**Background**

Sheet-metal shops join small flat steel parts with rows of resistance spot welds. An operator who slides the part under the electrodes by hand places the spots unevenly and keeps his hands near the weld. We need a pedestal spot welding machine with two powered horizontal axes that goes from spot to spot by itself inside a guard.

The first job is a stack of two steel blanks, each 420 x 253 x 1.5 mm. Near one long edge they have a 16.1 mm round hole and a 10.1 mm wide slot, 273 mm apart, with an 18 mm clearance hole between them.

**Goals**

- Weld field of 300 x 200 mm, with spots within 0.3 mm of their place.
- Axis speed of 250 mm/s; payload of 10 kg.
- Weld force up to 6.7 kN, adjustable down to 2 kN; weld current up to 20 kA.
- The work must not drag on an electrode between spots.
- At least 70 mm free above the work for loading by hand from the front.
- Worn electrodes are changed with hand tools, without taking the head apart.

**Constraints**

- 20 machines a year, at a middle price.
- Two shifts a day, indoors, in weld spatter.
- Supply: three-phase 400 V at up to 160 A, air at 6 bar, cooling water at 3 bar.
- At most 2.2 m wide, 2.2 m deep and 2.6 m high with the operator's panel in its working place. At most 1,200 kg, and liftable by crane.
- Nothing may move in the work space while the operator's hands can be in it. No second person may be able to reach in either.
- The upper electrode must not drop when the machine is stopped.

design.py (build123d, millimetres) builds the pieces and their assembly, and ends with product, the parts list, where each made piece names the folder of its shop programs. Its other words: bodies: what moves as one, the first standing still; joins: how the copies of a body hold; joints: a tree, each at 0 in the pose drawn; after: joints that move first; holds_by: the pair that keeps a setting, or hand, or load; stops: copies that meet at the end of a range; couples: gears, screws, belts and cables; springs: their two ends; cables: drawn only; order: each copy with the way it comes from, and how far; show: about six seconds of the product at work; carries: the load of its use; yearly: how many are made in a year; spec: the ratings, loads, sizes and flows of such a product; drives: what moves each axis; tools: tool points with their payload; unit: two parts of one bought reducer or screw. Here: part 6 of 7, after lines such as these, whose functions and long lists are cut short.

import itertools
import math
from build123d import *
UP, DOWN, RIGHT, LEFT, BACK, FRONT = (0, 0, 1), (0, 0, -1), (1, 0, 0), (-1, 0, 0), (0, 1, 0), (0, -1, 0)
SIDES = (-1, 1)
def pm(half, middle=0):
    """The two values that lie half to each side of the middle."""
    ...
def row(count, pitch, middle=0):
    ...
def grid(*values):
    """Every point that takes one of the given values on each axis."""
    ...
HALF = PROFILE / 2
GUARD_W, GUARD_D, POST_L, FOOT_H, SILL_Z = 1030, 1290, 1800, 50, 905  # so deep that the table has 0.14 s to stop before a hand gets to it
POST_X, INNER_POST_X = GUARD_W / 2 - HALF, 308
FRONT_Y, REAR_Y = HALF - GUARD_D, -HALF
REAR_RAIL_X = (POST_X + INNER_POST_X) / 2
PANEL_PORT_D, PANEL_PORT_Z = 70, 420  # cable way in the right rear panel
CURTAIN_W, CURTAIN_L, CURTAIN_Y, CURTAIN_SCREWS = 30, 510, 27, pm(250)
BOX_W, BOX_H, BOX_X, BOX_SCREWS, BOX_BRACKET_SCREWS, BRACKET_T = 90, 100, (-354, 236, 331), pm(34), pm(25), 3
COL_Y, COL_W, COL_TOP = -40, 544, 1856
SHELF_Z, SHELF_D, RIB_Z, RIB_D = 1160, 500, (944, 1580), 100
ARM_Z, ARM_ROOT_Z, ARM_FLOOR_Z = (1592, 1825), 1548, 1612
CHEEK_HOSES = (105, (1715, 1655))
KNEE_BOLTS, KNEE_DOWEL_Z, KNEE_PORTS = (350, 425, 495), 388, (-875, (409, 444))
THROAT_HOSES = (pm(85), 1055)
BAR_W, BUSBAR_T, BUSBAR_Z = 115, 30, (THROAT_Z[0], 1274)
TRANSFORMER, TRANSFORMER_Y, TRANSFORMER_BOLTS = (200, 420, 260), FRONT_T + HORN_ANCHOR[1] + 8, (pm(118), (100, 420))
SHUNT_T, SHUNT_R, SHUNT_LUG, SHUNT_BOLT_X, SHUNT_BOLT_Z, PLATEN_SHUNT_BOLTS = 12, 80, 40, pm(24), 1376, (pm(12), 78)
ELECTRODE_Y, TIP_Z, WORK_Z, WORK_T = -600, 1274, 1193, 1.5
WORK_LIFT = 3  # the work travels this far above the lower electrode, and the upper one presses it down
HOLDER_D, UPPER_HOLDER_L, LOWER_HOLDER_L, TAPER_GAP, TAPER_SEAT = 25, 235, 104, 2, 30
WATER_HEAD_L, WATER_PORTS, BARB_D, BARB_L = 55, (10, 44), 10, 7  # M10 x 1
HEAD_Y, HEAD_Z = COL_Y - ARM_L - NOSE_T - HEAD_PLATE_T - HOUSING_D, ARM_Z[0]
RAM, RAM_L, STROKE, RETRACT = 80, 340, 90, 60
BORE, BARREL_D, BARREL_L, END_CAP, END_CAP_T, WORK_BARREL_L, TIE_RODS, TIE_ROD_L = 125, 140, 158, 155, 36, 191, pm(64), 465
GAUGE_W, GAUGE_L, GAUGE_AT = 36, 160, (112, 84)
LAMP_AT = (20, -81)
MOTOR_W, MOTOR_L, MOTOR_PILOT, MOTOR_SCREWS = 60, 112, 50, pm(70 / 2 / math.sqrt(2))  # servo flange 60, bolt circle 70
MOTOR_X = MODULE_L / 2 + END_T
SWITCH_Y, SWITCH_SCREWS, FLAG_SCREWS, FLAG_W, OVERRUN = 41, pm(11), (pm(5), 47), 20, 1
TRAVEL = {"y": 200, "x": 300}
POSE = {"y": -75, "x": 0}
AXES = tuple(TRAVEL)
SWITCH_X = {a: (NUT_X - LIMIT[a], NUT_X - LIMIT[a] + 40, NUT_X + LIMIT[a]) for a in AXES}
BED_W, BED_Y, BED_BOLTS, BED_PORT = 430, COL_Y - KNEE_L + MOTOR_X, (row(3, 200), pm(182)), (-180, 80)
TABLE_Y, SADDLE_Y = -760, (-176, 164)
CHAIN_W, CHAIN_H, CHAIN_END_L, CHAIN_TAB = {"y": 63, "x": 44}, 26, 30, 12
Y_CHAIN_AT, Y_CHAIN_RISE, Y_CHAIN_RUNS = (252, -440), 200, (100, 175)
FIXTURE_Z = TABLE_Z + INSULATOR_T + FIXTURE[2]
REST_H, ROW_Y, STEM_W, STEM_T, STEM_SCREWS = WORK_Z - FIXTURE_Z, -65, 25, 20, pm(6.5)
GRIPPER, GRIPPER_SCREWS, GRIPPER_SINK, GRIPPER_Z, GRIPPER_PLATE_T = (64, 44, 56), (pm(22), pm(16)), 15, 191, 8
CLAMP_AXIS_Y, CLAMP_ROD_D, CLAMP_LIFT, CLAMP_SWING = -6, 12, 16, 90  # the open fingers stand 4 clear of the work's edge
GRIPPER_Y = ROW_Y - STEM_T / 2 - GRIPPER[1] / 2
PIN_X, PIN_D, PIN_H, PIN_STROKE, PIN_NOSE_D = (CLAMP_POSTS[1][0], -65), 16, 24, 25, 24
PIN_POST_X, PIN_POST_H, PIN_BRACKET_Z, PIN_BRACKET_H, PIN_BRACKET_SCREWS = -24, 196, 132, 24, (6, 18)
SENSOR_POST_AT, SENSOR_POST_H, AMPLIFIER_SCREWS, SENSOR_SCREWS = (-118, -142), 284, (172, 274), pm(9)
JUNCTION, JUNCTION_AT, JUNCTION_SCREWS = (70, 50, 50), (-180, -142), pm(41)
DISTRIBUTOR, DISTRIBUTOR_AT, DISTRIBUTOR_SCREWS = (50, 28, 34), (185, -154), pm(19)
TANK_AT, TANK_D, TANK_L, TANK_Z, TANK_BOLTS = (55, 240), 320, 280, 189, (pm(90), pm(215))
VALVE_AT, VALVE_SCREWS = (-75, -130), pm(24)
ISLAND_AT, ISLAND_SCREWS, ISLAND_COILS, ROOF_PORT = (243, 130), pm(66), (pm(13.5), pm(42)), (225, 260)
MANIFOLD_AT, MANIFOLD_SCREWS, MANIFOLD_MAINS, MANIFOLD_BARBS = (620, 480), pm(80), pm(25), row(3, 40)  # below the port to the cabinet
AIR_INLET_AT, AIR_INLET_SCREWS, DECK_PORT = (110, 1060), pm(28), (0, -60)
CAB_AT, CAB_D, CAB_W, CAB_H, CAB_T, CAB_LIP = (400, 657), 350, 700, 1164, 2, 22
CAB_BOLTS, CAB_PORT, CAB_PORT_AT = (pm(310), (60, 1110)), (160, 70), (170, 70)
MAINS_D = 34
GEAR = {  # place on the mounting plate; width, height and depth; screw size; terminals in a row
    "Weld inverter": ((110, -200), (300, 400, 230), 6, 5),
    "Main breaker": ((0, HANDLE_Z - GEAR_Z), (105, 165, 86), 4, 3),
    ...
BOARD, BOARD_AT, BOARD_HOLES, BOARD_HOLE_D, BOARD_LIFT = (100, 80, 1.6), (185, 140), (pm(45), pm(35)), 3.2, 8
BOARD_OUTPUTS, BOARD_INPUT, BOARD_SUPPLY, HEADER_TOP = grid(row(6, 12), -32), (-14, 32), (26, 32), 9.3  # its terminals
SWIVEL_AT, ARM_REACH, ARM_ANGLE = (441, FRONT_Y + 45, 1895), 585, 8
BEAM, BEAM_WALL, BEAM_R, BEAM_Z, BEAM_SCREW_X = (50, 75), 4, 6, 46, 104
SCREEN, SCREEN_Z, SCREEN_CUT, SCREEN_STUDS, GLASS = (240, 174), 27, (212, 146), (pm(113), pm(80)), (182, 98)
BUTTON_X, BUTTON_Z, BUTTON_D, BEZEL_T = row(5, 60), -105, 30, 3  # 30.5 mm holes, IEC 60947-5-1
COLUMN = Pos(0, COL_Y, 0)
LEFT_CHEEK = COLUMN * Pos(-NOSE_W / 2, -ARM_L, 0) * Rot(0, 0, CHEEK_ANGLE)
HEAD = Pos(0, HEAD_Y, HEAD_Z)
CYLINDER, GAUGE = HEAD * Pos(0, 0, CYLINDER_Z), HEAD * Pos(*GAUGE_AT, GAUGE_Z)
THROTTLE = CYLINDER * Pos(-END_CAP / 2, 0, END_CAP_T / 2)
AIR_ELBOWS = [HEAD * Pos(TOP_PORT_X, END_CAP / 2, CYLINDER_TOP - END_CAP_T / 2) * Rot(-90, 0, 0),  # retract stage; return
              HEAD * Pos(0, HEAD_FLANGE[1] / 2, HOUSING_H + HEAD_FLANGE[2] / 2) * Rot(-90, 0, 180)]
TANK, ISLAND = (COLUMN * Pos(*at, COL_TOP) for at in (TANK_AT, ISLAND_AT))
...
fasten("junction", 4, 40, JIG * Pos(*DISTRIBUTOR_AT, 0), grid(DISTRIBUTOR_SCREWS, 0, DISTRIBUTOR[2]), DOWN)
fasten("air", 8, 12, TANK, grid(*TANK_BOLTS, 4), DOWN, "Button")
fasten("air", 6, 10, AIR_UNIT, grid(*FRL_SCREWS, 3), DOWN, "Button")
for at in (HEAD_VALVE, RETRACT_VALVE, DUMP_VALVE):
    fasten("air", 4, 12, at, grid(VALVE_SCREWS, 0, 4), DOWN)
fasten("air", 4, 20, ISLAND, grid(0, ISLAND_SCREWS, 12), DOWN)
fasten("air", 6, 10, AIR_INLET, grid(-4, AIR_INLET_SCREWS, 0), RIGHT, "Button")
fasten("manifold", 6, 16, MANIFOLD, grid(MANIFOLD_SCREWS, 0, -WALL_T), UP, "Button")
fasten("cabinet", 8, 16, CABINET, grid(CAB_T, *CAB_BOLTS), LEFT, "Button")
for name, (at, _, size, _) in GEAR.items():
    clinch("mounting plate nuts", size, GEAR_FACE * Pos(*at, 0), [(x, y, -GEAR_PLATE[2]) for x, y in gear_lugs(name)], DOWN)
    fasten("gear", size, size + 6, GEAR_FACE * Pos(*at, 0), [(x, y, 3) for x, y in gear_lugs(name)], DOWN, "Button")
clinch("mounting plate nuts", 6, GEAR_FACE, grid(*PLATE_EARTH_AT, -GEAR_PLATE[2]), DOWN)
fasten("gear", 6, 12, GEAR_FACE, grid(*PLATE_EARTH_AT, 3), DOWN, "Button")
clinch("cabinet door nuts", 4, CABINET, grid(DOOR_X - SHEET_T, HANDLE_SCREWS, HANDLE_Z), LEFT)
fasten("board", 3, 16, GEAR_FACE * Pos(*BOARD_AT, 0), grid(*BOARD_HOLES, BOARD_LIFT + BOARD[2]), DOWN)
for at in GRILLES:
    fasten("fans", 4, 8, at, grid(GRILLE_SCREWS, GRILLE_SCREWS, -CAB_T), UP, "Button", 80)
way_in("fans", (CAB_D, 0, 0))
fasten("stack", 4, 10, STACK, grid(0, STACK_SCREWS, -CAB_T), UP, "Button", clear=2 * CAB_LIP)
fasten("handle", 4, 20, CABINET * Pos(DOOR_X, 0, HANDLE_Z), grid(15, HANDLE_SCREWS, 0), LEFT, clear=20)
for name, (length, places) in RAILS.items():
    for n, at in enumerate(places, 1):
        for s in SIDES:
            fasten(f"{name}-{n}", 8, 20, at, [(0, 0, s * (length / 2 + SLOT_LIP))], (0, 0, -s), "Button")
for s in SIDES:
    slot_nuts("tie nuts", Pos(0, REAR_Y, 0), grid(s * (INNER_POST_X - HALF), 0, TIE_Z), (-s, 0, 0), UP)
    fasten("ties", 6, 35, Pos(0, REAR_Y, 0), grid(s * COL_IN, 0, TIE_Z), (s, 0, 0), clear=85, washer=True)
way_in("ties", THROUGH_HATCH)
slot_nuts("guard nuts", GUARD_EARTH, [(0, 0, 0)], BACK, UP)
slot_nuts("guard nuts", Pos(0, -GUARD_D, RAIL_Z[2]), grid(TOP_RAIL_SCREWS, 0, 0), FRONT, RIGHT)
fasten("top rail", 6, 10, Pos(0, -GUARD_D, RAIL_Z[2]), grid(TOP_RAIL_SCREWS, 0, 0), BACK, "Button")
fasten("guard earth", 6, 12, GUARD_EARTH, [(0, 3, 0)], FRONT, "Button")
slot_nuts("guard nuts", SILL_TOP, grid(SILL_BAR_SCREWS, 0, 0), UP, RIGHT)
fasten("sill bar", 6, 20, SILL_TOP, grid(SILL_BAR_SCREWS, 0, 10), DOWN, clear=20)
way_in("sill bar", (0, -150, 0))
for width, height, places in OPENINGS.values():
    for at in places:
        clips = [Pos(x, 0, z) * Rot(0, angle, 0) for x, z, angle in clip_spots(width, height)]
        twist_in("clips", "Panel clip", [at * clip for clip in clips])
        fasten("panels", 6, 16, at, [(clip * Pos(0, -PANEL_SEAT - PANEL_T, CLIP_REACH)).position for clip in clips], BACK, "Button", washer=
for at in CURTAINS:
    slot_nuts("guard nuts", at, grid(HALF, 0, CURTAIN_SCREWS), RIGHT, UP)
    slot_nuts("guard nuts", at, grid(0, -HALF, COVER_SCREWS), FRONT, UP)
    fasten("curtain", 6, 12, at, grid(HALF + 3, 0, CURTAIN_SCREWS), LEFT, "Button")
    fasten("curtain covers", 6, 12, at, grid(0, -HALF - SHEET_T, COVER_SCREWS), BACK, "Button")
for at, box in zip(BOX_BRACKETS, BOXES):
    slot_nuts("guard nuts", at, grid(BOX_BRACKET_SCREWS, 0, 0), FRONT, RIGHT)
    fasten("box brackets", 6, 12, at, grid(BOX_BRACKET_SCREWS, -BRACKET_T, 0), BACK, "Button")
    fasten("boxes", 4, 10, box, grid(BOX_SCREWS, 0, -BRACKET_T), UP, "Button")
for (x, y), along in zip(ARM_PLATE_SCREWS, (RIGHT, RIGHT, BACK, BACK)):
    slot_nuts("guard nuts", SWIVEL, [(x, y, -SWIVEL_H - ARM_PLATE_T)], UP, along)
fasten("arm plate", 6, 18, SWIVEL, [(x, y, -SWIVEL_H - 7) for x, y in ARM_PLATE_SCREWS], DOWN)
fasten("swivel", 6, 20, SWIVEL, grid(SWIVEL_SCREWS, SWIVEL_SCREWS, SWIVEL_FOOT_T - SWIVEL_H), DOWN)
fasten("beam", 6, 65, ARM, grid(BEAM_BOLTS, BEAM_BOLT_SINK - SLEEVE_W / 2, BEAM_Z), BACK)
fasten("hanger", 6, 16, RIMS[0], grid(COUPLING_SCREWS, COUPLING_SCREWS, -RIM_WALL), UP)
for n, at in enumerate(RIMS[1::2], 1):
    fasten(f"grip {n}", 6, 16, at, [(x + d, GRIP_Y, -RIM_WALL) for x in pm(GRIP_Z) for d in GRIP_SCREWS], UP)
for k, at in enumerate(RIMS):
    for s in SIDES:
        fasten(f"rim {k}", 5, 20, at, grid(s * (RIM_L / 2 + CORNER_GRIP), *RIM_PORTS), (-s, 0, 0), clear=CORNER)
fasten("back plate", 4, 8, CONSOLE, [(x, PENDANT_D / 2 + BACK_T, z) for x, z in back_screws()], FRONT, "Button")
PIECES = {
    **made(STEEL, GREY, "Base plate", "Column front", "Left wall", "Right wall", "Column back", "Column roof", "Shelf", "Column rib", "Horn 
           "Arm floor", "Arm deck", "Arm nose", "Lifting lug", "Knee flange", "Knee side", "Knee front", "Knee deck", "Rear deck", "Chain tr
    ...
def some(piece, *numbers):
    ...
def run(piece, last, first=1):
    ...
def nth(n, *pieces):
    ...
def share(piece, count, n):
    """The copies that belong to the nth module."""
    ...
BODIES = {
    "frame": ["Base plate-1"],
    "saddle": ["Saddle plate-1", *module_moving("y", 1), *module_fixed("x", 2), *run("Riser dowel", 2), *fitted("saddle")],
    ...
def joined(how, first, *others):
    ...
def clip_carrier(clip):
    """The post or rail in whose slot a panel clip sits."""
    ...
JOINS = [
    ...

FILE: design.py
    *joined("press", "Table plate-1", *run("Guide pillar", 4)), *joined("press", "Y riser-2", *run("Riser dowel", 2)),
    *(join for a, plate in zip(AXES, ("Bed plate-1", "Saddle plate-1")) for join in joined("press", plate, *fitted(f"{a} plate dowels"))),
    *(join for a in AXES for join in joined("press", f"{a.upper()} carriage-1", *fitted(f"{a} block dowels"))),
    *([plinth, dowel, "press"] for plinth, dowel in zip(run("Rail plinth", 4), fitted("y end dowels", "x end dowels"))),
    *([*nth(n, first, second), how] for n in (1, 2) for first, second, how in (
        ("Knee dowel", "Knee pad", "press"), ("Coupling", "Ball screw", "clamp"), ("Coupling", "Servo rotor", "clamp"),
        ("Tail inner ring", "Ball screw", "press"), ("Circlip", "Ball screw", "snap"))),
    *([f"Post cap-{n}", f"Guard post-{post}", "press"] for n, post in enumerate((1, 2, 4, 5, 6), 1)),
    *([f"Panel clip-{n}", clip_carrier(at), "clamp"] for n, at in enumerate(PLACES["Panel clip"], 1)),
]


# ---------------------------------------------------------------- Order of assembly


def steps(*items):
    """Steps in order: a fastening's name, a step or a list of steps."""
    return [step for item in items for step in (STEPS[item] if isinstance(item, str) else item if isinstance(item, list) else [item])]


def unit(name, way, travel, first, *rest):
    """A group that is built aside on its first copy, then put in from way."""
    return [{"group": name, "steps": steps({"put": [first] if isinstance(first, str) else first}, *rest)}, put(f"@{name}", way, travel)]


def swung(moves, at, axis, angle):
    """Steps of which the last ends with a turn."""
    return [*moves[:-1], {**moves[-1], "turn": {"at": at, "axis": list(axis), "angle": angle}}]


def module_steps(a, n):
    out, back, side, name = heading(MODULE[a], RIGHT), heading(MODULE[a], LEFT), heading(MODULE[a], BACK), a.upper()
    blocks, buffers = share("Rail block", 4, n), share("Buffer", 4, n)
    return steps(
        f"{a} plate dowels", put(share("Rail plinth", 2, n), UP, 60), f"{a} end dowels",
        put(share("Profile rail", 2, n), UP, 60), f"{a} rails", put(blocks[2:], back, 450), put(blocks[:2], back, 350),
        put(share("Axis switch", 3, n), UP, 60), f"{a} switches",
        unit(f"{a} screw", UP, 90, nth(n, "Ball screw", "Ball nut"), put(f"Nut housing-{n}", back, 260), f"{a} nut", put(f"Switch flag-{n}", side, 20), f"{a} flag",
             put(f"Fixed support-{n}", out, 70), put(nth(n, "Thrust inner ring", "Thrust outer ring"), out, 60), put(f"Bearing cap-{n}", out, 50), f"{a} bearing cap",
             put(f"Screw collar-{n}", out, 50), put(f"Lock nut-{n}", out, 40), put(f"Coupling-{n}", out, 30),
             put(nth(n, "Tail inner ring", "Tail outer ring"), back, 20), put(f"Circlip-{n}", back, 10), put(f"Floating support-{n}", back, 30)), f"{a} supports",
        unit(f"{a} tail", back, 40, f"{name} tail plate-1", put(buffers[:2], out, 15)), unit(f"{a} drive end", out, 40, f"{name} motor plate-1", put(buffers[2:], back, 15)), f"{a} ends",
        put(nth(n, "Servo motor", "Servo rotor"), out, 50), f"{a} motor", f"{a} coupling")


def electrode_steps(n, level):
    out, side = heading(TIPS[n - 1]), heading(TIPS[n - 1], LEFT)
    return steps(
        unit(f"{level} electrode", FRONT, 60, f"{level} holder-1",
             unit(f"{level} cooling", out, 330, f"Water head-{n}", put(f"{level} water tube-1", heading(TIPS[n - 1], DOWN), 60),
                  put(f"O-ring-{n}", heading(TIPS[n - 1], DOWN), 290)),
             put(share("Hose barb", 2, n), side, 15), put(f"Electrode-{n}", heading(TIPS[n - 1], DOWN), 70)),
        put(f"Holder cap-{n}", FRONT, 30), f"{level.lower()} cap")


def clamp_steps(n, *ledges):
    return unit(f"clamp {n}", UP, 30, f"Clamp post-{n}", put(nth(n, "Clamp cylinder", "Clamp rod"), FRONT, 20), f"clamp {n}",
                *(steps(put(f"Rest ledge-{k}", BACK, 20), f"ledge {k}") for k in ledges))


def rail_steps(*names):
    return steps(*(unit(name.lower(), UP, POST_L, name, name) for name in names))


def handle_steps(n, corners):
    ends = [heading(RIMS[2 * n - 1], way) for way in (LEFT, RIGHT)]
    out, brackets = heading(RIMS[2 * n - 1]), share("Handle bracket", 2, n)
    return unit(f"pendant side {n}", out, 60, f"Side rim-{n}", unit(f"handle {n}", out, 30, f"Handle bar-{n}", *(put(b, way, 40) for b, way in zip(brackets, ends))), f"grip {n}",
                *(put(f"Pendant corner-{k}", way, 30) for k, way in zip(corners, ends)), f"rim {2 * n - 1}")


ORDER = steps(
    {"put": ["Base plate-1"]}, put("Column front-1", UP, 50), put("Left wall-1", LEFT, 50), put(["Shelf-1", *run("Column rib", 2)], RIGHT, 600), put(run("Horn anchor", 2), RIGHT, 600),
    unit("right wall", RIGHT, 50, "Right wall-1", put("Earth stud-3", LEFT, 20), put("Earth stud-4", RIGHT, 20)),
    put("Column back-1", BACK, 60), put("Column roof-1", UP, 50), put(run("Gusset", 2) + run("Knee pad", 2), FRONT, 460), put(nth(1, "Arm floor", "Arm deck"), FRONT, 50),
    put("Left cheek-1", LEFT, 220), put("Right cheek-1", RIGHT, 220), put("Arm nose-1", FRONT, 50), put("Lifting lug-1", UP, 50),
    put(run("Knee dowel", 2), FRONT, 50),
    unit("knee", FRONT, 450, "Knee flange-1", put(run("Knee side", 2), FRONT, 50), put("Knee front-1", FRONT, 50), put("Rear deck-1", UP, 50), put("Knee deck-1", UP, 50)), "knee",
    put(run("Eye bolt", 4), UP, 40), slip(run("Nut M16", 4), (0, 0, -150), THROUGH_HATCH),
    put(run("Small grommet", 2), heading(LEFT_CHEEK, LEFT), 40), put(run("Small grommet", 4, 3), BACK, 850), put(run("Small grommet", 6, 5), RIGHT, 60), put(run("Large grommet", 2), UP, 40),
    unit("head", FRONT, 100, "Rear housing-1", put(run("Housing dowel", 2), FRONT, 30), put(run("Guide shim", 2), FRONT, 30), put("Front housing-1", FRONT, 40), "halves",
         put(run("Head dowel", 2), BACK, 30), put("Head plate-1", BACK, 50), "head plate", put(run("Ram liner", 2), UP, 250),
         put(some("Roller spacer", 1, 3), DOWN, 60), put(some("Track roller", 1, 3, 5, 7), DOWN, 60), put(some("Roller axle", 1, 3), RIGHT, 140),
         put(some("Roller spacer", 2, 4), UP, 80), put(some("Track roller", 2, 4, 6, 8), UP, 80), put(some("Roller axle", 2, 4), RIGHT, 140),
         put(run("Axle plug", 4), LEFT, 15), put(run("Axle plug", 8, 5), RIGHT, 15), put("Spot lamp-1", DOWN, 20), put("Warning plate-2", FRONT, 10),
         put("Gauge block-1", RIGHT, 20), "gauge block", put([*nth(1, "Stroke gauge", "Gauge plug", "Gauge rod"), *run("Gauge cap", 2)], RIGHT, 60), "gauge"), "nose",
    # On the bench the rod is drawn out and locked into the floating joint; the ram goes in with the cylinder
    unit("cylinder", UP, 540, [*nth(1, "Cylinder foot", "Work barrel", "Cylinder head", "Cylinder barrel", "Cylinder end", "Cylinder rod"), *run("Tie rod", 4), *run("Tie nut", 4)],
         put("Rod nut-1", DOWN, 90), unit("ram and joint", DOWN, 90, "Ram-1", put("Floating joint-1", UP, 90), put(run("Ram dowel", 2), DOWN, 20)),
         put(nth(1, "Throttle", "Throttle knob"), LEFT, 20), put(nth(1, "Air elbow", "Check elbow"), BACK, 20)),
    *(slip(fitted(f"head flange {s}"), (0, 0, 100), (0, 150 * s, 0)) for s in SIDES),
    put("Gauge arm-1", DOWN, 60), "gauge arm", put("Nut M6-1", DOWN, 15),
    put("Transformer-1", BACK, 850), "transformer", put("Throat plate-1", FRONT, 30), "throat", "column", put("Warning plate-1", FRONT, 10), put("Terminal block-1", FRONT, 30), "terminal",
    put("Head insulator-1", DOWN, 20), put("Horn clamp-1", DOWN, 40), put(run("Head bush", 4), DOWN, 60), "horn clamp",
    put("Upper horn-1", DOWN, 40), put("Horn saddle-1", DOWN, 40), "horn saddle", put("Platen-1", DOWN, 20), "platen",
    put(nth(1, "Shunt foot", "Shunt head"), RIGHT, 300), "shunt foot", "shunt head", *(slip(names, (0, 0, 20), (300, 0, 0)) for names in (SHUNT_WASHERS, run("Nut M10", 2))),
    unit("lower arm", FRONT, 600, "Busbar-1", put("Lower horn-1", FRONT, 30), "lower horn"), put(run("Large bush", 4), FRONT, 35), "busbar",
    electrode_steps(1, "Upper"), electrode_steps(2, "Lower"),
    unit("xy table", FRONT, 900, "Bed plate-1", put("Large grommet-3", UP, 20), module_steps("y", 1)), "bed", unit("y bridge", UP, 60, "Y carriage-1", "y block dowels"), "y carriage",
    put("Y hood-1", UP, 40), "y hood", put(run("Y riser", 2), UP, 50), put(run("Riser dowel", 2), UP, 60),
    unit("tray", RIGHT, 120, "Chain tray-1", "chain tray nuts"), "tray", put("Wide chain end-1", RIGHT, 80), "y chain foot",
    unit("cross slide", UP, 30, "Saddle plate-1", module_steps("x", 2), put("Wide chain end-2", DOWN, 20), "y chain head", put("Chain end-1", FRONT, 50), "x chain foot",
         unit("x bridge", UP, 70, "X carriage-1", "x block dowels", put(run("X riser", 2), UP, 20), "x risers"), "x carriage"), "saddle",
    put("X hood-1", UP, 150), "x hood", unit("chain carrier", FRONT, 50, "Chain bracket-1", "chain bracket nuts", put("Chain end-2", DOWN, 20), "x chain head"), "chain bracket",
    unit("float", UP, 40, "Float base-1", put(run("Ball bushing", 4), DOWN, 70), put(run("Float spring", 4), UP, 60),
         unit("table top", UP, 90, "Table plate-1", put(run("Guide pillar", 4), DOWN, 20)), "float stops", "bushings"), "float base",
    put(nth(1, "Fixture dowel", "Diamond dowel"), UP, 20), put("Fixture insulator-1", UP, 20),
    unit("fixture", UP, 16, "Fixture plate-1", put(nth(1, "Junction box", "Air distributor"), UP, 20), "junction", clamp_steps(1, 1), clamp_steps(2), clamp_steps(3, 2),
         unit("locator", FRONT, 130, "Pin bracket-1", put(nth(1, "Pin cylinder", "Pin rod"), DOWN, 110), put("Pin post-1", RIGHT, 20), "pin bracket"),
         unit("left sensor", UP, 30, "Sensor post-1", put("Amplifier-1", LEFT, 20), "amplifier", put("Part sensor-1", RIGHT, 20), "sensor 1"),
         unit("right sensor", UP, 30, "Sensor bridge-1", put("Part sensor-2", DOWN, 20), "sensor 2", put("Bridge post-1", DOWN, 20), "bridge"), "posts",
         put([*run("Locating pin", 2), "Tail pin-1"], UP, 20), put(run("Small bush", 4), UP, 25)), "fixture",
    put("Work sheet-1", UP, 30), put("Work sheet-2", UP, 30), put(run("Clamp finger", 3), UP, 30), "finger 1", "finger 2", "finger 3",
    put("Air receiver-1", BACK, 200), put([*run("Head valve", 2), "Dump valve-1"], UP, 100), put("Air inlet-1", LEFT, 30), put("Valve island-1", RIGHT, 60), put(nth(1, "Air unit", "Regulator knob", "Oiler dome", "Pressure sensor"), UP, 100), "air",
    slip("Water manifold-1", (150, 0, 0), THROUGH_HATCH), "manifold", put(run("Water valve", 2), LEFT, 20), put("Strainer-1", LEFT, 20),
    unit("guard", UP, 2400, run("Guard post", 6), rail_steps("Front rail-1", "Side rail-1", "Side rail-2", "Rear rail-1", "Rear rail-2", "Front rail-2", "Side rail-3", "Side rail-4", "Front rail-4",
                                                            "Front rail-3", "Side rail-5", "Side rail-6", "Rear rail-3", "Rear rail-4"),
         *(unit(f"foot {n}", DOWN, 20, nth(n, "Foot stud", "Foot base"), put(f"Nut M8-{n + 4}", UP, 25)) for n in (1, 2, 3, 4)),
         put(run("Post cap", 5), UP, 15), "tie nuts", "guard nuts", "clips"),
    put(run("Spacer sleeve", 6), FRONT, 40), "ties", put("Earth lug-2", BACK, 20), "guard earth", "top rail",
    *(put(f"{name}-{n}", heading(at, FRONT), 20) for name, (_, _, places) in OPENINGS.items() for n, at in enumerate(places, 1)), "panels",
    # The curtain's bars go in from above, behind the front rails
    slip("Light curtain-1", (100, 0, 0), (0, 80, 0), (0, 0, 1000)), slip("Light curtain-2", (-100, 0, 0), (0, 80, 0), (0, 0, 1000)), "curtain", put(run("Curtain cover", 2), FRONT, 80), "curtain covers",
    put("Sill bar-1", FRONT, 60), "sill bar",
    put(run("Box bracket", 3), FRONT, 20), "box brackets", put(run("Cable bush", 3), DOWN, 15), put(run("Button box", 3), UP, 20), "boxes",
    put([*run("Palm collar", 2), "Stop shroud-1"], UP, 20), put([*run("Palm button", 2), "Sill stop-1"], UP, 120),
    unit("cabinet", RIGHT, 300, "Cabinet shell-1", put("Cabinet roof-1", UP, 20), put("Cabinet floor-1", DOWN, 20), put(run("Hinge pin leaf", 2), BACK, 20),
         slip("Earth stud-1", (0, -40, 0), (CAB_D, 0, 0)),
         put("Filter fan-1", FRONT, 60), put("Filter fan-2", BACK, 60), "fans", put([*run("Gland", 12), "Mains gland-1"], DOWN, 20), put([*run("Gland nut", 12), "Mains gland nut-1"], UP, 20),
         put("Cable bush-4", DOWN, 15), put([*nth(1, "Stack foot", "Green tier", "Amber tier", "Red tier"), *run("Tier ring", 3)], UP, 20), "stack"), "cabinet", slip(run("Nut M8", 4), (-90, 0, 0), (0, 0, -80), THROUGH_HATCH),
    put([*run("Panel stud", 4), "Port edging-1"], RIGHT, 380),
    unit("control panel", RIGHT, 380, "Mounting plate-1", "mounting plate nuts",
         put([*nth(1, "Weld inverter", "Main breaker", "Contactor", "Power supply", "PLC", "Safety relay", "Terminal row"), *run("Servo drive", 2), *run("Board spacer", 4), "Earth lug-1"], RIGHT, 30),
         "gear", put("Valve board-1", RIGHT, 30), "board"), put(run("Nut M8", 12, 9), RIGHT, 380),
    # The tongue goes onto the cam while the door is open, and is turned behind the lip once it is shut
    swung([put("Latch tongue-1", RIGHT, 60)], LATCH_PIVOT, RIGHT, 90),
    swung(unit("door", UP, 30, "Cabinet door-1", put(run("Hinge door leaf", 2), BACK, 20), put("Earth stud-2", LEFT, 30), "cabinet door nuts",
               put(nth(1, "Door seal", "Seal carrier"), LEFT, 20), put(nth(1, "Latch housing", "Latch cam"), RIGHT, 40), put("Latch nut-1", LEFT, 40)), DOOR_PIVOT, UP, 120),
    put("Breaker shaft-1", RIGHT, 290), put("Breaker handle-1", RIGHT, 20), "handle", put(run("Door plate", 2), RIGHT, 10),
    put("Rear cover-1", BACK, 20), "rear cover",
    put("Arm plate-1", UP, 20), "arm plate", put("Small grommet-7", DOWN, 60),
    unit("swing arm", UP, 30, "Arm beam-1", put(["Swivel elbow-1", "Swivel foot-1"], heading(ARM, LEFT), 70), put(["Swivel elbow-2", "Swivel coupling-1"], heading(ARM, RIGHT), 70), "beam",
         put(run("Nut M6", 3, 2), heading(ARM, BACK), 15)), "swivel",
    put("Top rim-1", DOWN, 20), "hanger", put("Small grommet-8", DOWN, 20),
    unit("face", DOWN, 20, "Face plate-1", put(nth(1, "Touch screen", "Screen glass"), FRONT, 50), put(run("Nut M4", 4), BACK, 45), put(run("Bezel", 5), FRONT, 10),
         put([*nth(1, "Start button", "Reset button", "Pendant stop"), *run("Key switch", 2)], FRONT, 70), put(run("Ring nut", 5), BACK, 70)),
    put("Bottom rim-1", DOWN, 20), handle_steps(1, (1, 2)), handle_steps(2, (3, 4)), "rim 0", "rim 2", put("Back plate-1", BACK, 20), "back plate", put("Tag-1", DOWN, 30),
    {"put": ["Tag loop-1"], "in_place": "tied"},
)


# ---------------------------------------------------------------- Cables and hoses

DARK, WHITE, BLUE, RED, SLATE, ORANGE, EARTH = (f"{colour} rubber" for colour in ("black", "#e8e6e0", "#17508f", "#8e2a1c", "#77797c", "#d2691e", "#7fae2a"))


def spot(frame, *point):
    return tuple((frame * Pos(*point)).position)


def to(x=None, y=None, z=None):
    """A corner that keeps the coordinates which it doesn't give."""
    return (x, y, z)


def shifted(way, by):
    return [stop if isinstance(stop, str) else tuple(v if v is None else v + d for v, d in zip(stop, by)) for stop in way]


def cable(d, finish, *way, bend=None):
    """A cable from corner to corner, bent at four diameters or at bend. A body's name holds for the corners after it."""
    body, corners, through = "frame", [], []
    for stop in way:
        if isinstance(stop, str):
            body = stop
            continue
        point = Vector(*(tuple(corners[-1][1])[k] if v is None else v for k, v in enumerate(stop)))
        if not corners or (point - corners[-1][1]).length > 1:
            corners.append((body, point))
    legs = [b - a for (_, a), (_, b) in zip(corners, corners[1:])]
    room = [leg.length * (0.9 if k in (0, len(legs) - 1) else 0.48) for k, leg in enumerate(legs)]
    for k, (body, point) in enumerate(corners[1:-1]):
        before, after = legs[k].normalized(), legs[k + 1].normalized()
        trim = min(*room[k:k + 2], (bend or 4 * d) * math.tan(math.radians(before.get_angle(after)) / 2))
        through += [(body, point - before * trim, before), (body, point + after * trim, after)] if trim > 1 else [(body, point, before)]
    through = [(*corners[0], legs[0]), *through, (*corners[-1], legs[-1])]
    return {"d": d, "finish": finish, "through": [[b, [round(v, 1) for v in p], [round(v, 3) for v in w.normalized()]] for b, p, w in through]}


def terminal(name, way, upper=False):
    (x, y), (w, h, d), _, count = GEAR[name]
    return spot(GEAR_FACE, x + row(count, w / (count + 0.5))[way], y + pm(h / 2 - 9)[upper], d - 22)


def board_terminal(place):
    return spot(GEAR_FACE * Pos(*BOARD_AT, 0), *place, BOARD_LIFT + HEADER_TOP)


def jumper(d, finish, start, lane, level, end):
    """A lead in the cabinet: out to a lane in front of the units, across at a level, and in again."""
    return cable(d, finish, start, to(x=lane), to(z=level), to(y=end[1]), to(z=end[2]), end)


def straight_jumper(d, finish, start, lane, end):
    """A lead in the cabinet that has no room to step across: out to a lane, straight along it, and in again."""
    return cable(d, finish, start, to(x=lane), (lane, *end[1:]), end)


def to_gland(n, end, aside=0):
    """From inside the guard through the rear panel and the nth gland to a terminal."""
    x, y, z = spot(GLANDS[n], aside, 0, 0)
    u, v = grid(row(4, 13, REAR_RAIL_X)[::-1], row(3, 13, PANEL_PORT_Z))[n]
    return [(u + aside, -90, v), to(y=50), (x, y, z - 110), to(z=z + 200), (x + 55, y, z + 330), (x + 55, end[1], end[2] - 90), to(z=end[2]), end]


def down_column(n, end):
    """From inside the column's top through the wall's port to a terminal; n is its place in the port."""
    _, y, z = spot(CABINET, 0, *CAB_PORT_AT)
    y, lane = y - 62 + 6.5 * n, 575 + 4 * n
    return [(215, y, 1700), to(z=z), to(x=lane), to(z=1290), (lane, end[1], end[2] - 40), to(z=end[2]), end]


def down_arm(n, end):
    """From above the arm's deck into the column, and on to a terminal."""
    x, y, z = spot(COLUMN, DECK_PORT[0] + row(5, 7)[n], DECK_PORT[1] - 8, ARM_Z[1])
    return [(x, -270, z + 30), to(y=y), to(z=1720), to(y=80), *down_column(n, end)]


def down_roof(n, z, end):
    """From above the column's roof through its grommet, and on to a terminal."""
    u, v = grid(row(3, 8), pm(4))[n]
    return [to(z=z), spot(COLUMN, ROOF_PORT[0] + u, ROOF_PORT[1] + v, z), to(z=1760), *down_column(5 + n, end)]


def behind_tank(n, z):
    """From a valve on the roof's left side round the receiver's rear."""
    return [to(z=z), to(y=500 + 8 * n), to(z=1880), to(x=ROOF_PORT[0])]


def cable_tie(x, y, z):
    r = 8
    return {"d": 2.5, "finish": "black plastic", "through": [["table", [x, y + r * u, z + r * v], [0, -v, u]] for u, v in ((1, 0), (0, 1), (-1, 0), (0, -1), (1, 0))]}


def chain_way(axis, fixed, moving, across):
    """Through a drag chain, from the moving end to the fixed one."""
    frame, rise, (lower, upper) = CHAINS[axis]
    r = (rise - CHAIN_H) / 2
    arc = [(-r * math.sin(math.radians(a)) / math.cos(math.pi / 8), rise / 2 + r * math.cos(math.radians(a)) / math.cos(math.pi / 8)) for a in row(4, 45, 90)]
    ends = [spot(frame, run - CHAIN_END_L, across, rise / 2 + s * r) for run, s in ((upper, 1), (lower, -1))]
    return [moving, ends[0], *(spot(frame, x, across, z) for x, z in arc), fixed, ends[1]]


LOOP = [(255, -650, 480), (280, -660, 400), (325, -610, 355), (385, -510, 355), (420, -400, 385), (425, -280, PANEL_PORT_Z)]
# Each line has its own lane in the chains. X bends 6 mm at R47 and Y 8 mm at R87: 7.8 and 10.9 diameters
TUBE_LANES, SIGNAL_LANES, LANE_SHIFT = row(4, 4.5, 7), (-13, -6), 12
ENCODER_LANE, SWITCH_LANE, MOTOR_LANE = 8.5, 15.5, 23


def off_saddle(across):
    """From the saddle's right side through the Y chain and the hanging loop behind it."""
    way = chain_way("y", "frame", "saddle", across)
    x, y, z = way[1]
    return [(310 + across, y - 95, z), (x, y - 45, z), *way, to(y=-575), *shifted(LOOP, (across / 3, 0, 0))]


def off_table(across):
    """From the fixture's front right corner through both chains."""
    way = chain_way("x", "saddle", "slide", across)
    _, y, z = way[1]
    return [(250 + across, -956, FIXTURE_Z + 10), to(z=880), "slide", (250 + across, y, z), *way, to(x=298 - across), to(y=-840, z=667), *off_saddle(-across - LANE_SHIFT)]


def down_side(n, z):
    """Inside the guard's right side to the rear, and down."""
    return [(465 - 7 * n, FRONT_Y + 70, z), to(y=-140), to(z=PANEL_PORT_Z + 60)]


def off_pendant(aside, end):
    """From inside the pendant through the swing arm and down the guard to a terminal."""
    way = [spot(CONSOLE, 0, 0, 150), "swing arm", spot(ARM, ARM_REACH, 0, BEAM_Z + 12), spot(ARM, 0, 0, BEAM_Z + 12), "frame", spot(SWIVEL, 0, 0, -150), (435, FRONT_Y + 100, 1745), (430, FRONT_Y + 150, 1830),
           *down_side(5, 1830)[1:]]
    return [*shifted(way, (0.7 * aside, 0.7 * aside, 0)), *to_gland(5, end, aside)]


def curtain_eye(side):
    """The spare turn of a light curtain's lead, above its cover."""
    x, y, z = spot(CURTAINS[0], HALF + 24, CURTAIN_Y, CURTAIN_L / 2 + 30)
    return [(-side * (x + u), y + v, z + w) for u, v, w in ((0, 0, 0), (0, 0, 36), (26, 0, 52), (18, 2, 92), (-18, 8, 92), (-20, 14, 54), (0, 22, 36), (-10, 50, 60))]


def box_lead(n, side, end):
    x, y, z = spot(BOXES[n], 0, 0, 0)
    return cable(6, WHITE, (x, y, z + BOX_H - 55), to(z=z - 50), to(x=x + 62 * side), (x + 62 * side, FRONT_Y - 45, z + 8), to(y=FRONT_Y + 29), to(z=878 - 8 * n), to(x=max(x + 62, 390)),
                 *down_side(n, 878 - 8 * n), *to_gland(n, end))


def manifold_barb(circuit, back):
    """The last corners of a water hose."""
    x, y, z = spot(MANIFOLD, MANIFOLD_BARBS[circuit], MANIFOLD_MAINS[back], 46)
    return [(x + 90 + 30 * (1 - back), y, 1130), to(z=z), to(x=x)]


def water_barb(head, port, out=9):
    return spot(WATER_HEADS[head], -HOLDER_D / 2 - out, 0, WATER_PORTS[port])


def through_cheek(z):
    return [spot(LEFT_CHEEK, x, CHEEK_HOSES[0], z) for x in (-90, -20, 10, 70)]


def air_port(way, rear):
    return spot(JIG * Pos(*DISTRIBUTOR_AT, 0), row(3, 10)[way], pm(6)[rear], DISTRIBUTOR[2] - 8)


def motor_socket(axis, z):
    return spot(SPINDLE[axis], -MOTOR_W / 2 - 12, 0, MOTOR_X + z)


def switch_leads(axis, body):
    ends = SWITCH_X[axis]
    return [cable(3, DARK, body, *(spot(MODULE[axis], x, SWITCH_Y + 5.5, 5) for x in (a + 6, b - 6))) for a, b in zip(ends, ends[1:])]


JUNCTION_MOUTH = spot(JIG * Pos(*JUNCTION_AT, 0), -2, 0, JUNCTION[2] / 2 + 2)
JUNCTION_BACK = JUNCTION_MOUTH[1] + JUNCTION[1] / 2
TRANSFORMER_BACK = COL_Y + TRANSFORMER_Y + TRANSFORMER[1] + 20

STUD_EYES = [spot(at, 0, 0, 9) for at in EARTH_STUDS]
PORT_Y, PORT_Z = spot(CABINET, 0, *CAB_PORT_AT)[1:]

# Rails
#   400 V three-phase, 160 A: mains lead 3 x 50 + 2 x 25 mm2 for 90 C (192 A), main breaker, weld inverter; 500 V 1 kHz from there to the transformer, and 10 V, 24 kA to the electrodes
#   230 V, 10 A: one phase and neutral behind the breaker and the terminal row's fuses, to the power supply and, through the contactor, to both servo drives
#   24 V DC, 10 A: power supply to PLC, safety controller, the drives' control side, touch screen, fans, stack light, aiming lamp and all sensors
#   Guarded 24 V DC, 1 A: safety controller to valve board
#   Earth: from the mains lead to the cabinet's stud, and on to the weld inverter (25 mm2), door, mounting plate, terminal row, column, guard, the supply's 0 V, and the transformer with its minus pole
# Motors: X and Y servo, 2.8 A and 8.4 A peak, each on its drive (9.3 A peak) by an orange lead 4 x 0.75 mm2; their encoders by a black screened lead. Neither axis has a brake
# Valve board, from six PLC outputs, each switched in the plus lead behind its own fuse: work and retract valves (0.2 A each), two coils each for the clamps and the pin (0.05 A each)
# PLC inputs: two limits and a home switch on each axis; both part sensors and the eight switches of clamps and pin, by two white leads from the junction box; the cylinder's three
#   switches, the head valves' pressure switches and the flow switches; stroke gauge and pressure sensor on the analogue inputs; the touch screen with four operators by the grey lead.
#   The transformer's thermal switch goes to the inverter
# Safety controller, two channels each: both stops (the pendant's by its own yellow lead), the light curtain, the palm buttons and the dump valve's spool switches
#   Table, head, clamps and pin start only while both palm buttons are held and the curtain is clear; a clamp or pin stroke already begun still runs to its end.
#   A released button or a broken beam takes the run signal, the weld enable and the guarded 24 V, and the dump valve vents the head, whose check holds it up.
#   Without the run signal the PLC brakes both axes in 0.05 s; the controller's delayed outputs take the drives' torque after 0.1 s.
#   The drives keep their position, and the detented valves keep clamps and pin as they are. A stop button drops the contactor too, together with the torque
CABLES = [
    *({"d": SHUNT_T, "finish": "copper", "through": [["frame", spot(SHUNT_FOOT, x, SHUNT_T / 2, SHUNT_LUG / 2), UP],
                                                     ["frame", spot(SHUNT_FOOT, x, -SHUNT_R, SHUNT_LUG / 2 + SHUNT_R + SHUNT_T / 2), FRONT],
                                                     ["ram", spot(SHUNT_HEAD, x, SHUNT_LUG, SHUNT_T / 2), FRONT]]} for x in row(19, (BAR_W - SHUNT_T) / 18)),
    # The drag chains' links between their ends
    *(cable(CHAIN_H, "black plastic", *chain_way("y", "frame", "saddle", v)) for v in row(3, (CHAIN_W["y"] - CHAIN_H) / 2)),
    *(cable(CHAIN_H, "black plastic", *chain_way("x", "saddle", "slide", v)) for v in pm((CHAIN_W["x"] - CHAIN_H) / 2)),
    cable(26, DARK, (Y_CHAIN_AT[0], -605, 493), *LOOP),  # the sleeve round the hanging loop
    # Water, blue in and red out, in push-lock hose: 8 mm bore to the upper and the lower electrode, 13 mm to the transformer
    cable(15, BLUE, "ram", water_barb(0, 1), to(x=-110), (-245, -600, 1520), "frame", (-235, -480, 1690), *through_cheek(CHEEK_HOSES[1][0]), (-60, 80, 1715), to(y=540),
          *manifold_barb(0, 0), bend=110),
    cable(15, RED, "ram", water_barb(0, 0), to(x=-110), (-240, -600, 1495), "frame", (-225, -480, 1635), *through_cheek(CHEEK_HOSES[1][1]), (-90, 540, 1655),
          *manifold_barb(0, 1), bend=110),
    *(cable(15, colour, water_barb(1, 1 - back), to(y=-520), (x, -420, None), (x, -260, THROAT_HOSES[1]), to(y=300), *shifted(manifold_barb(1, back)[:1], (0, 0, -100)), *manifold_barb(1, back)[1:])
      for back, (colour, x) in enumerate(zip((BLUE, RED), THROAT_HOSES[0][::-1]))),
    *(cable(20, colour, (x, TRANSFORMER_BACK - 12, SHELF_Z + 70), to(y=620), *manifold_barb(2, back)) for back, (colour, x) in enumerate(zip((BLUE, RED), pm(-40)))),
    # Air: inlet, service unit, receiver, dump valve, the valves of work stroke and retract stroke, cylinder; valve island, fixture
    cable(18, DARK, spot(AIR_INLET, -22, 0, 46), to(z=1200), (-318, 60, 1750), (-312, 40, 1990), (-130, -60, 2060), (-20, -345, 2030), spot(AIR_UNIT, 0, -150, 132),
          spot(AIR_UNIT, 0, -78, 132), bend=150),
    cable(14, DARK, spot(AIR_UNIT, 0, 78, 132), to(y=-85), spot(TANK, 60, -TANK_L / 2 - 97, TANK_Z - 90), spot(TANK, 60, -TANK_L / 2 - 65, TANK_Z - 90)),
    cable(14, DARK, spot(TANK, -60, -TANK_L / 2 - 65, TANK_Z - 90), to(y=-90), (-135, -90, 1900), spot(DUMP_VALVE, 15, -220, 30), spot(DUMP_VALVE, 0, -130, 30), spot(DUMP_VALVE, 0, -64, 30)),
    cable(14, DARK, spot(DUMP_VALVE, 0, 64, 30), to(y=390), to(z=1990), spot(RETRACT_VALVE, 65, 0, 134), (-100, -30, 1985), spot(HEAD_VALVE, 0, 0, 150), spot(HEAD_VALVE, 0, 0, 66)),
    cable(14, DARK, spot(RETRACT_VALVE, 65, 0, 134), spot(RETRACT_VALVE, 0, 0, 134), spot(RETRACT_VALVE, 0, 0, 66)),  # from a push-in tee
    cable(16, DARK, spot(THROTTLE, -127, 0, -22), to(z=2010), (-115, -400, 1950), spot(HEAD_VALVE, 0, -28, 135), spot(HEAD_VALVE, 0, -28, 66)),
    cable(14, DARK, spot(AIR_ELBOWS[1], 0, 28, 22), to(z=1945), spot(HEAD_VALVE, 0, 28, 125), spot(HEAD_VALVE, 0, 28, 66)),
    cable(14, DARK, spot(AIR_ELBOWS[0], 0, 28, 22), to(z=2190), (-100, -320, 2100), spot(RETRACT_VALVE, 0, -28, 180), spot(RETRACT_VALVE, 0, -28, 66), bend=120),
    cable(6, DARK, spot(RETRACT_VALVE, 17, -28, 40), to(x=-120), to(y=-70), (-15, -150, None), spot(AIR_ELBOWS[1], 0, 0, 90), spot(AIR_ELBOWS[1], 0, 0, 34)),  # opens the check that holds the ram up
    cable(6, DARK, spot(HEAD_VALVE, -17, 28, 40), to(x=-137), to(z=1960), spot(THROTTLE, -58, 105, 0), spot(THROTTLE, -58, 25, 0)),  # the work pressure to the valve's switch
    cable(8, DARK, spot(AIR_UNIT, 25, -60, 154), to(x=ISLAND_AT[0]), spot(ISLAND, 0, -210, 35), spot(ISLAND, 0, -120, 6), spot(ISLAND, 0, -74, 6)),  # ahead of the weld force's regulator
    *(cable(4, DARK, "table", spot(JIG * Pos(*DISTRIBUTOR_AT, 0), DISTRIBUTOR[0] / 2, v, DISTRIBUTOR[2] / 2), to(x=250 + lane), *off_table(lane), (REAR_RAIL_X + v, -90, PANEL_PORT_Z + 25),
            to(y=40), (310 + v, 36, 560), to(z=1891), spot(ISLAND, 70 + v, 2 * v, 35), spot(ISLAND, 26, 2 * v, 35)) for v, lane in zip(row(4, 6), TUBE_LANES)),
    *(cable(8, colour, "table", spot(JIG * Pos(*DISTRIBUTOR_AT, 0), -DISTRIBUTOR[0] / 2, -7, z), to(x=x), (x, TABLE_Y + ROW_Y - 30, FIXTURE_Z + port),
            spot(JIG, PIN_X[1] - 18, ROW_Y - 11, port), bend=45) for colour, z, x, port in ((BLUE, 23, -99, PIN_BRACKET_Z - 7), (RED, 11, -89, PIN_BRACKET_Z - 71))),
    *(cable(6, WHITE, "table", air_port(n, rear), to(z=FIXTURE_Z + 62 + 8 * n), (150, TABLE_Y - 104 + 7 * rear, FIXTURE_Z + 50 + 8 * n), spot(grip, u, -10, 50 + 8 * n - GRIPPER_Z),
            spot(grip, u, -10, -GRIPPER[2] / 2)) for n, grip in enumerate(GRIPPERS[:2]) for rear, u in enumerate(pm(11))),
    *(cable(6, WHITE, "table", air_port(2, rear), to(z=FIXTURE_Z + 80), spot(GRIPPERS[2], u, -10, -65), spot(GRIPPERS[2], u, -10, -GRIPPER[2] / 2)) for rear, u in enumerate(pm(11))),
    # Fixture's sensors
    cable(4, WHITE, "table", spot(SENSORS[0], -16, 0, 28), to(z=FIXTURE_Z + 320), spot(JIG * Pos(*SENSOR_POST_AT, 0), -20, 0, 320), to(z=FIXTURE_Z + AMPLIFIER_SCREWS[1] + 8), bend=24),
    cable(5, WHITE, "table", spot(JIG * Pos(*SENSOR_POST_AT, 0), -20, 0, AMPLIFIER_SCREWS[0] - 10), to(z=FIXTURE_Z + 110), (-150, -955, FIXTURE_Z + 60),
          *shifted([to(JUNCTION_MOUTH[0], -955, JUNCTION_MOUTH[2])], (2, 0, 9)), to(y=JUNCTION_BACK - 2)),
    cable(5, WHITE, "table", spot(SENSORS[1], 0, 0, 42), to(z=FIXTURE_Z + 110), (30, -935, FIXTURE_Z + 8), (-120, -940, FIXTURE_Z + 8),
          *shifted([to(JUNCTION_MOUTH[0], -948, JUNCTION_MOUTH[2])], (9, 0, 1)), to(y=JUNCTION_BACK - 2)),
    *(cable(3, WHITE, "table", start, to(y=TABLE_Y + GRIPPER_Y, z=FIXTURE_Z + 4), to(x=JUNCTION_MOUTH[0] + u), to(y=JUNCTION_BACK))  # the cylinders' switches
      for u, start in zip(row(4, 6), [*(spot(grip, 20, 0, -GRIPPER[2] / 2) for grip in GRIPPERS), spot(JIG, PIN_X[1], ROW_Y - 22.5, PIN_BRACKET_Z - 7)])),
    *(cable(6, WHITE, "table", (JUNCTION_MOUTH[0] - 4, JUNCTION_BACK - 2, JUNCTION_MOUTH[2] - 3 + v), to(y=-965), (-105, -960, FIXTURE_Z - 6 + v), (0, -960, None), *off_table(lane),
            *to_gland(11, terminal("PLC", way), v)) for v, lane, way in zip(pm(3), SIGNAL_LANES, (0, 10))),
    *(cable_tie(x, -960, FIXTURE_Z - 6) for x in row(3, 32, -50)),
    # Table's motors, encoders and switches
    *(cable(d, colour, "saddle", motor_socket("x", z), to(z=815), to(y=-690), *off_saddle(lane), *to_gland(n, terminal("X servo drive", way)))
      for d, colour, z, lane, n, way in ((8, ORANGE, 66, MOTOR_LANE, 8, 0), (7, DARK, 98, ENCODER_LANE, 9, 2))),
    *(cable(d, colour, motor_socket("y", z), to(z=742 - z * 0.7), to(y=-220 - z), to(z=KNEE_PORTS[1][0] + dz), (60, COL_Y + KNEE_PORTS[0], None), to(x=205), (205, -720, 470 + dz),
            *shifted(LOOP[1:], (0, 0, dz)), *to_gland(n, terminal("Y servo drive", way)))
      for d, colour, z, dz, n, way in ((8, ORANGE, 66, -4, 6, 0), (7, DARK, 98, 4, 7, 2))),
    *switch_leads("y", "frame"), *switch_leads("x", "saddle"),
    cable(5, DARK, "saddle", spot(MODULE["x"], SWITCH_X["x"][2] + 6, SWITCH_Y + 4.5, 12), to(x=290), to(y=-682), *off_saddle(SWITCH_LANE), *to_gland(10, terminal("PLC", 1), -3)),
    cable(5, DARK, spot(MODULE["y"], SWITCH_X["y"][0] - 6, SWITCH_Y + 4.5, 12), to(y=-880), spot(MODULE["y"], *BED_PORT, 12), to(z=KNEE_PORTS[1][1]), (60, COL_Y + KNEE_PORTS[0], None),
          to(x=190), (195, -720, 495), *LOOP[1:], *to_gland(10, terminal("PLC", 2), 3)),
    # Guard and pendant
    *(box_lead(n, side, terminal("Safety relay", n)) for n, side in enumerate((1, -1, 1))),
    cable(6, WHITE, *curtain_eye(-1), (-465, FRONT_Y + 30, 1620), to(z=1830), to(x=380), *down_side(3, 1830), *to_gland(3, terminal("Safety relay", 3))),
    cable(6, WHITE, *curtain_eye(1), (465, FRONT_Y + 30, 1620), to(z=1820), *down_side(4, 1820), *to_gland(4, terminal("Safety relay", 4))),
    cable(8, SLATE, "pendant", spot(FACE, 0, SCREEN_Z + 30, -38), spot(FACE, 0, SCREEN_Z + 30, -90), *off_pendant(-2.5, terminal("PLC", 8))),
    cable(5, "yellow rubber", "pendant", spot(BUTTONS[4], 0, 0, -60), spot(BUTTONS[4], 0, 0, -95), spot(FACE, 40, SCREEN_Z + 30, -95), *off_pendant(4, terminal("Safety relay", 5))),
    *(cable(4, SLATE, "pendant", spot(button, 0, 0, -60), spot(button, 0, 0, -85), spot(FACE, x / 2, SCREEN_Z - 50, -85), spot(FACE, x / 2, SCREEN_Z - 50, -38))
      for button, x in zip(BUTTONS[:4], BUTTON_X)),
    # Head, air and water: sensors, valves and lamp
    cable(5, DARK, spot(HEAD_VALVE, 0, 65, 62), to(z=1915), *shifted(down_arm(0, board_terminal(BOARD_OUTPUTS[0]))[:1], (0, 162, 60)), *down_arm(0, board_terminal(BOARD_OUTPUTS[0]))[2:]),
    cable(5, DARK, spot(CYLINDER, 30, BARREL_D / 2 - 7, 100), to(y=-328), to(z=1900), *down_arm(1, terminal("PLC", 3))),
    cable(4, WHITE, spot(HEAD, LAMP_AT[0] + 22, LAMP_AT[1], -21), to(x=71), to(z=1690), (71, HEAD_Y, 1710), to(z=1800), (90, HEAD_Y, 1815), to(z=1880), to(y=-325),
          *down_arm(2, terminal("PLC", 8, True))),
    cable(5, DARK, spot(GAUGE, 0, 0, GAUGE_L / 2 + 50), to(z=1862), (70, -315, None), *down_arm(3, terminal("PLC", 4))),
    cable(5, DARK, spot(AIR_UNIT, 52, -63, 125), to(y=-290), to(z=1870), *down_arm(4, terminal("PLC", 5))),
    *(cable(4, SLATE, spot(ISLAND, x, y, 58), *down_roof(n, 1960 - 6 * n, board_terminal(BOARD_OUTPUTS[2 + n]))) for n, (x, y) in enumerate(grid(*ISLAND_COILS))),
    cable(5, DARK, spot(RETRACT_VALVE, 0, 65, 62), *behind_tank(0, 1950), *down_roof(4, 1880, board_terminal(BOARD_OUTPUTS[1]))),
    cable(6, "yellow rubber", spot(DUMP_VALVE, 0, 24, 100), *behind_tank(1, 1977), *down_roof(5, 1880, terminal("Safety relay", 6, True))),
    cable(4, SLATE, spot(RETRACT_VALVE, 17, 20, 20), to(x=-125), to(y=-80), spot(HEAD_VALVE, -45, 10, 30), spot(HEAD_VALVE, -17, 10, 30)),  # both pressure switches share a lead
    cable(4, SLATE, spot(HEAD_VALVE, 17, 10, 40), spot(COLUMN, DECK_PORT[0], VALVE_AT[1] + 10, ARM_Z[1] + 40), to(y=COL_Y + DECK_PORT[1] + 6), to(z=1728), to(y=80),
          *down_column(12, terminal("PLC", 10, True))),
    *(cable(4, SLATE, spot(MANIFOLD, x + 13, 80, 18), spot(MANIFOLD, x + 27, 80, 18)) for x in MANIFOLD_BARBS[:2]),  # the three flow switches in series
    cable(5, SLATE, spot(MANIFOLD, MANIFOLD_BARBS[0], 90, 18), to(z=1640), *down_column(11, terminal("PLC", 6))),
    cable(5, SLATE, (80, TRANSFORMER_BACK - 20, SHELF_Z + 130), to(y=PORT_Y + 22), (215, None, 1100), to(z=PORT_Z + 22), to(x=545), to(z=800), to(y=terminal("Weld inverter", 2)[1]),
          to(z=terminal("Weld inverter", 2)[2]), terminal("Weld inverter", 2)),
    # Mains, weld power and earth
    cable(MAINS_D, DARK, (340, 980, MAINS_D / 2), to(y=680), to(z=380), spot(MAINS_GLAND, 0, 0, 130), to(z=1770), to(y=480)),
    *(cable(12, DARK, (MAINS_GLAND.position.X, 485, 1770 - 8 * (k - 1)), to(y=y), to(z=z), to(x=x)) for k in range(3) for x, y, z in [terminal("Main breaker", k, True)]),
    *(straight_jumper(12, DARK, terminal("Main breaker", k), 560, terminal("Weld inverter", 2 * k, True)) for k in range(3)),
    *(cable(14, DARK, (x, TRANSFORMER_BACK + 35, SHELF_Z + 200), to(y=PORT_Y + dy), (180, None, 1150), to(z=PORT_Z - 10), to(x=565), (565, *terminal("Weld inverter", k)[1:]), terminal("Weld inverter", k))
      for x, dy, k in zip(pm(-40), (38, 58), (3, 4))),
    cable(8, EARTH, spot(MAINS_GLAND, 0, 0, -40), to(z=STUD_EYES[0][2]), to(x=STUD_EYES[0][0]), STUD_EYES[0]),
    cable(8, BLUE, spot(MAINS_GLAND, 0, 0, -40), to(z=810), to(x=390), to(y=terminal("Terminal row", 15)[1]), to(z=terminal("Terminal row", 15)[2]), terminal("Terminal row", 15)),
    cable(8, EARTH, STUD_EYES[0], to(y=PORT_Y + 66), (420, None, PORT_Z + 12), to(x=205), (205, *STUD_EYES[2][1:]), STUD_EYES[2]),
    cable(8, EARTH, STUD_EYES[0], to(y=520), (560, terminal("Weld inverter", 1)[1], None), to(z=terminal("Weld inverter", 1)[2]), terminal("Weld inverter", 1)),
    cable(6, EARTH, STUD_EYES[0], to(y=700), to(z=830), to(x=375), to(y=terminal("Terminal row", 1)[1]), to(z=terminal("Terminal row", 1)[2]), terminal("Terminal row", 1)),
    cable(6, EARTH, STUD_EYES[0], to(y=690), (570, 690, 700), "door", (605, 680, 760), to(z=STUD_EYES[1][2]), STUD_EYES[1]),
    cable(6, EARTH, terminal("Terminal row", 0), to(x=365), spot(EARTH_LUGS[0], 50, 0, 70), spot(EARTH_LUGS[0], 50, 0, 5), spot(EARTH_LUGS[0], 24, 0, 5)),
    cable(8, EARTH, STUD_EYES[2], to(x=160), to(z=SHELF_Z + 30), (60, 600, None), to(y=TRANSFORMER_BACK - 20)),
    cable(6, EARTH, STUD_EYES[3], to(x=INNER_POST_X), to(z=320), spot(EARTH_LUGS[1], 70, 0, 5), spot(EARTH_LUGS[1], 24, 0, 5)),
    # Cabinet's wiring
    jumper(7, DARK, terminal("Main breaker", 0), 450, 1290, terminal("Terminal row", 15, True)),
    cable(7, DARK, terminal("Terminal row", 12, True), to(x=480), to(z=1300), (480, *terminal("Contactor", 2, True)[1:]), terminal("Contactor", 2, True)),
    jumper(7, DARK, terminal("Terminal row", 0, True), 460, 1480, terminal("Power supply", 2)),
    *(jumper(7, DARK, terminal("Contactor", k), 472, 1490 - 14 * k, terminal(f"{a.upper()} servo drive", 0, True)) for k, a in enumerate(AXES)),
    *(jumper(6, SLATE, terminal("PLC", k, True), 485 + 8 * k, 1700, terminal(f"{a.upper()} servo drive", 2, True)) for k, a in enumerate(AXES)),
    *(jumper(4, "yellow rubber", terminal("Safety relay", k, True), 455, 1450 + 8 * k, terminal(f"{a.upper()} servo drive", 1, True)) for k, a in enumerate(AXES)),
    straight_jumper(4, "yellow rubber", terminal("Safety relay", 2, True), 425, terminal("Contactor", 2)),
    jumper(4, "yellow rubber", terminal("Safety relay", 3, True), 535, 1460, terminal("Weld inverter", 1, True)),
    jumper(5, BLUE, terminal("Safety relay", 5, True), 425, 1470, board_terminal(BOARD_SUPPLY)),
    jumper(5, BLUE, terminal("Power supply", 3, True), 425, 1690, terminal("Safety relay", 4, True)),
    jumper(5, BLUE, terminal("Power supply", 2, True), 425, 1705, terminal("PLC", 3, True)),
    *(jumper(4, BLUE, terminal("Power supply", k), 480, 1462 + 8 * k, terminal(f"{a.upper()} servo drive", 1)) for k, a in enumerate(AXES)),
    jumper(5, SLATE, terminal("Safety relay", 6), 440, 1300, terminal("PLC", 7)),  # the run signal
    jumper(7, SLATE, terminal("PLC", 9), 400, 1490, board_terminal(BOARD_INPUT)),
    jumper(6, SLATE, terminal("PLC", 11), 540, 1330, terminal("Weld inverter", 3, True)),
    cable(5, SLATE, spot(STACK, 0, 0, 40), to(z=1730), to(y=terminal("PLC", 6)[1]), to(z=terminal("PLC", 6, True)[2]), terminal("PLC", 6, True)),
    *(cable(4, BLUE, spot(fan, 10, 0, -46), spot(fan, 10, 0, -64), to(x=600), to(z=1715 - 8 * k), (440, terminal("Power supply", k)[1], None), to(z=terminal("Power supply", k, True)[2]),
            terminal("Power supply", k, True)) for k, fan in enumerate(GRILLES)),
]

TOUCH = TIP_Z - WORK_Z - 2 * WORK_T
LOADING_Y = -TRAVEL["y"] / 2 - POSE["y"]
SQUEEZE = {"z": TOUCH + WORK_LIFT, "float": WORK_LIFT}
WELD = [{"move": {"z": TOUCH}, "seconds": 0.1}, {"move": SQUEEZE, "seconds": 0.05}, {"move": SQUEEZE, "seconds": 0.2}, {"move": {"z": TOUCH, "float": 0}, "seconds": 0.05},
        {"move": {"z": RETRACT}, "seconds": 0.1}]
CLAMPS = ("clamp 1", "clamp 2", "clamp 3")
SHOW = [
    {"move": {"x": -140, "y": 40, "z": RETRACT}, "seconds": 0.7}, *WELD,
    {"move": {"x": 0, "y": 165}, "seconds": 0.7}, *WELD,
    {"move": {"x": 140, "y": 40}, "seconds": 0.7}, *WELD,
    {"move": {"x": 0, "y": LOADING_Y, "z": 0}, "seconds": 0.7},
    {"move": {**dict.fromkeys(CLAMPS, CLAMP_SWING), "pin": PIN_STROKE, "arm swivel": -35, "pendant swivel": -15}, "seconds": 0.8},
    {"move": {**dict.fromkeys(CLAMPS, 0), "pin": 0, "arm swivel": 0, "pendant swivel": 0}, "seconds": 0.8},
    {"move": {"y": 0}, "seconds": 0.2},
]
WELD_FORCE = 6700  # 5.5 bar on the piston

product = {
    "name": "XY axis spot welding machine",
    "yearly": 20,
    "pieces": PIECES,
    "bodies": BODIES,
    "joins": JOINS,
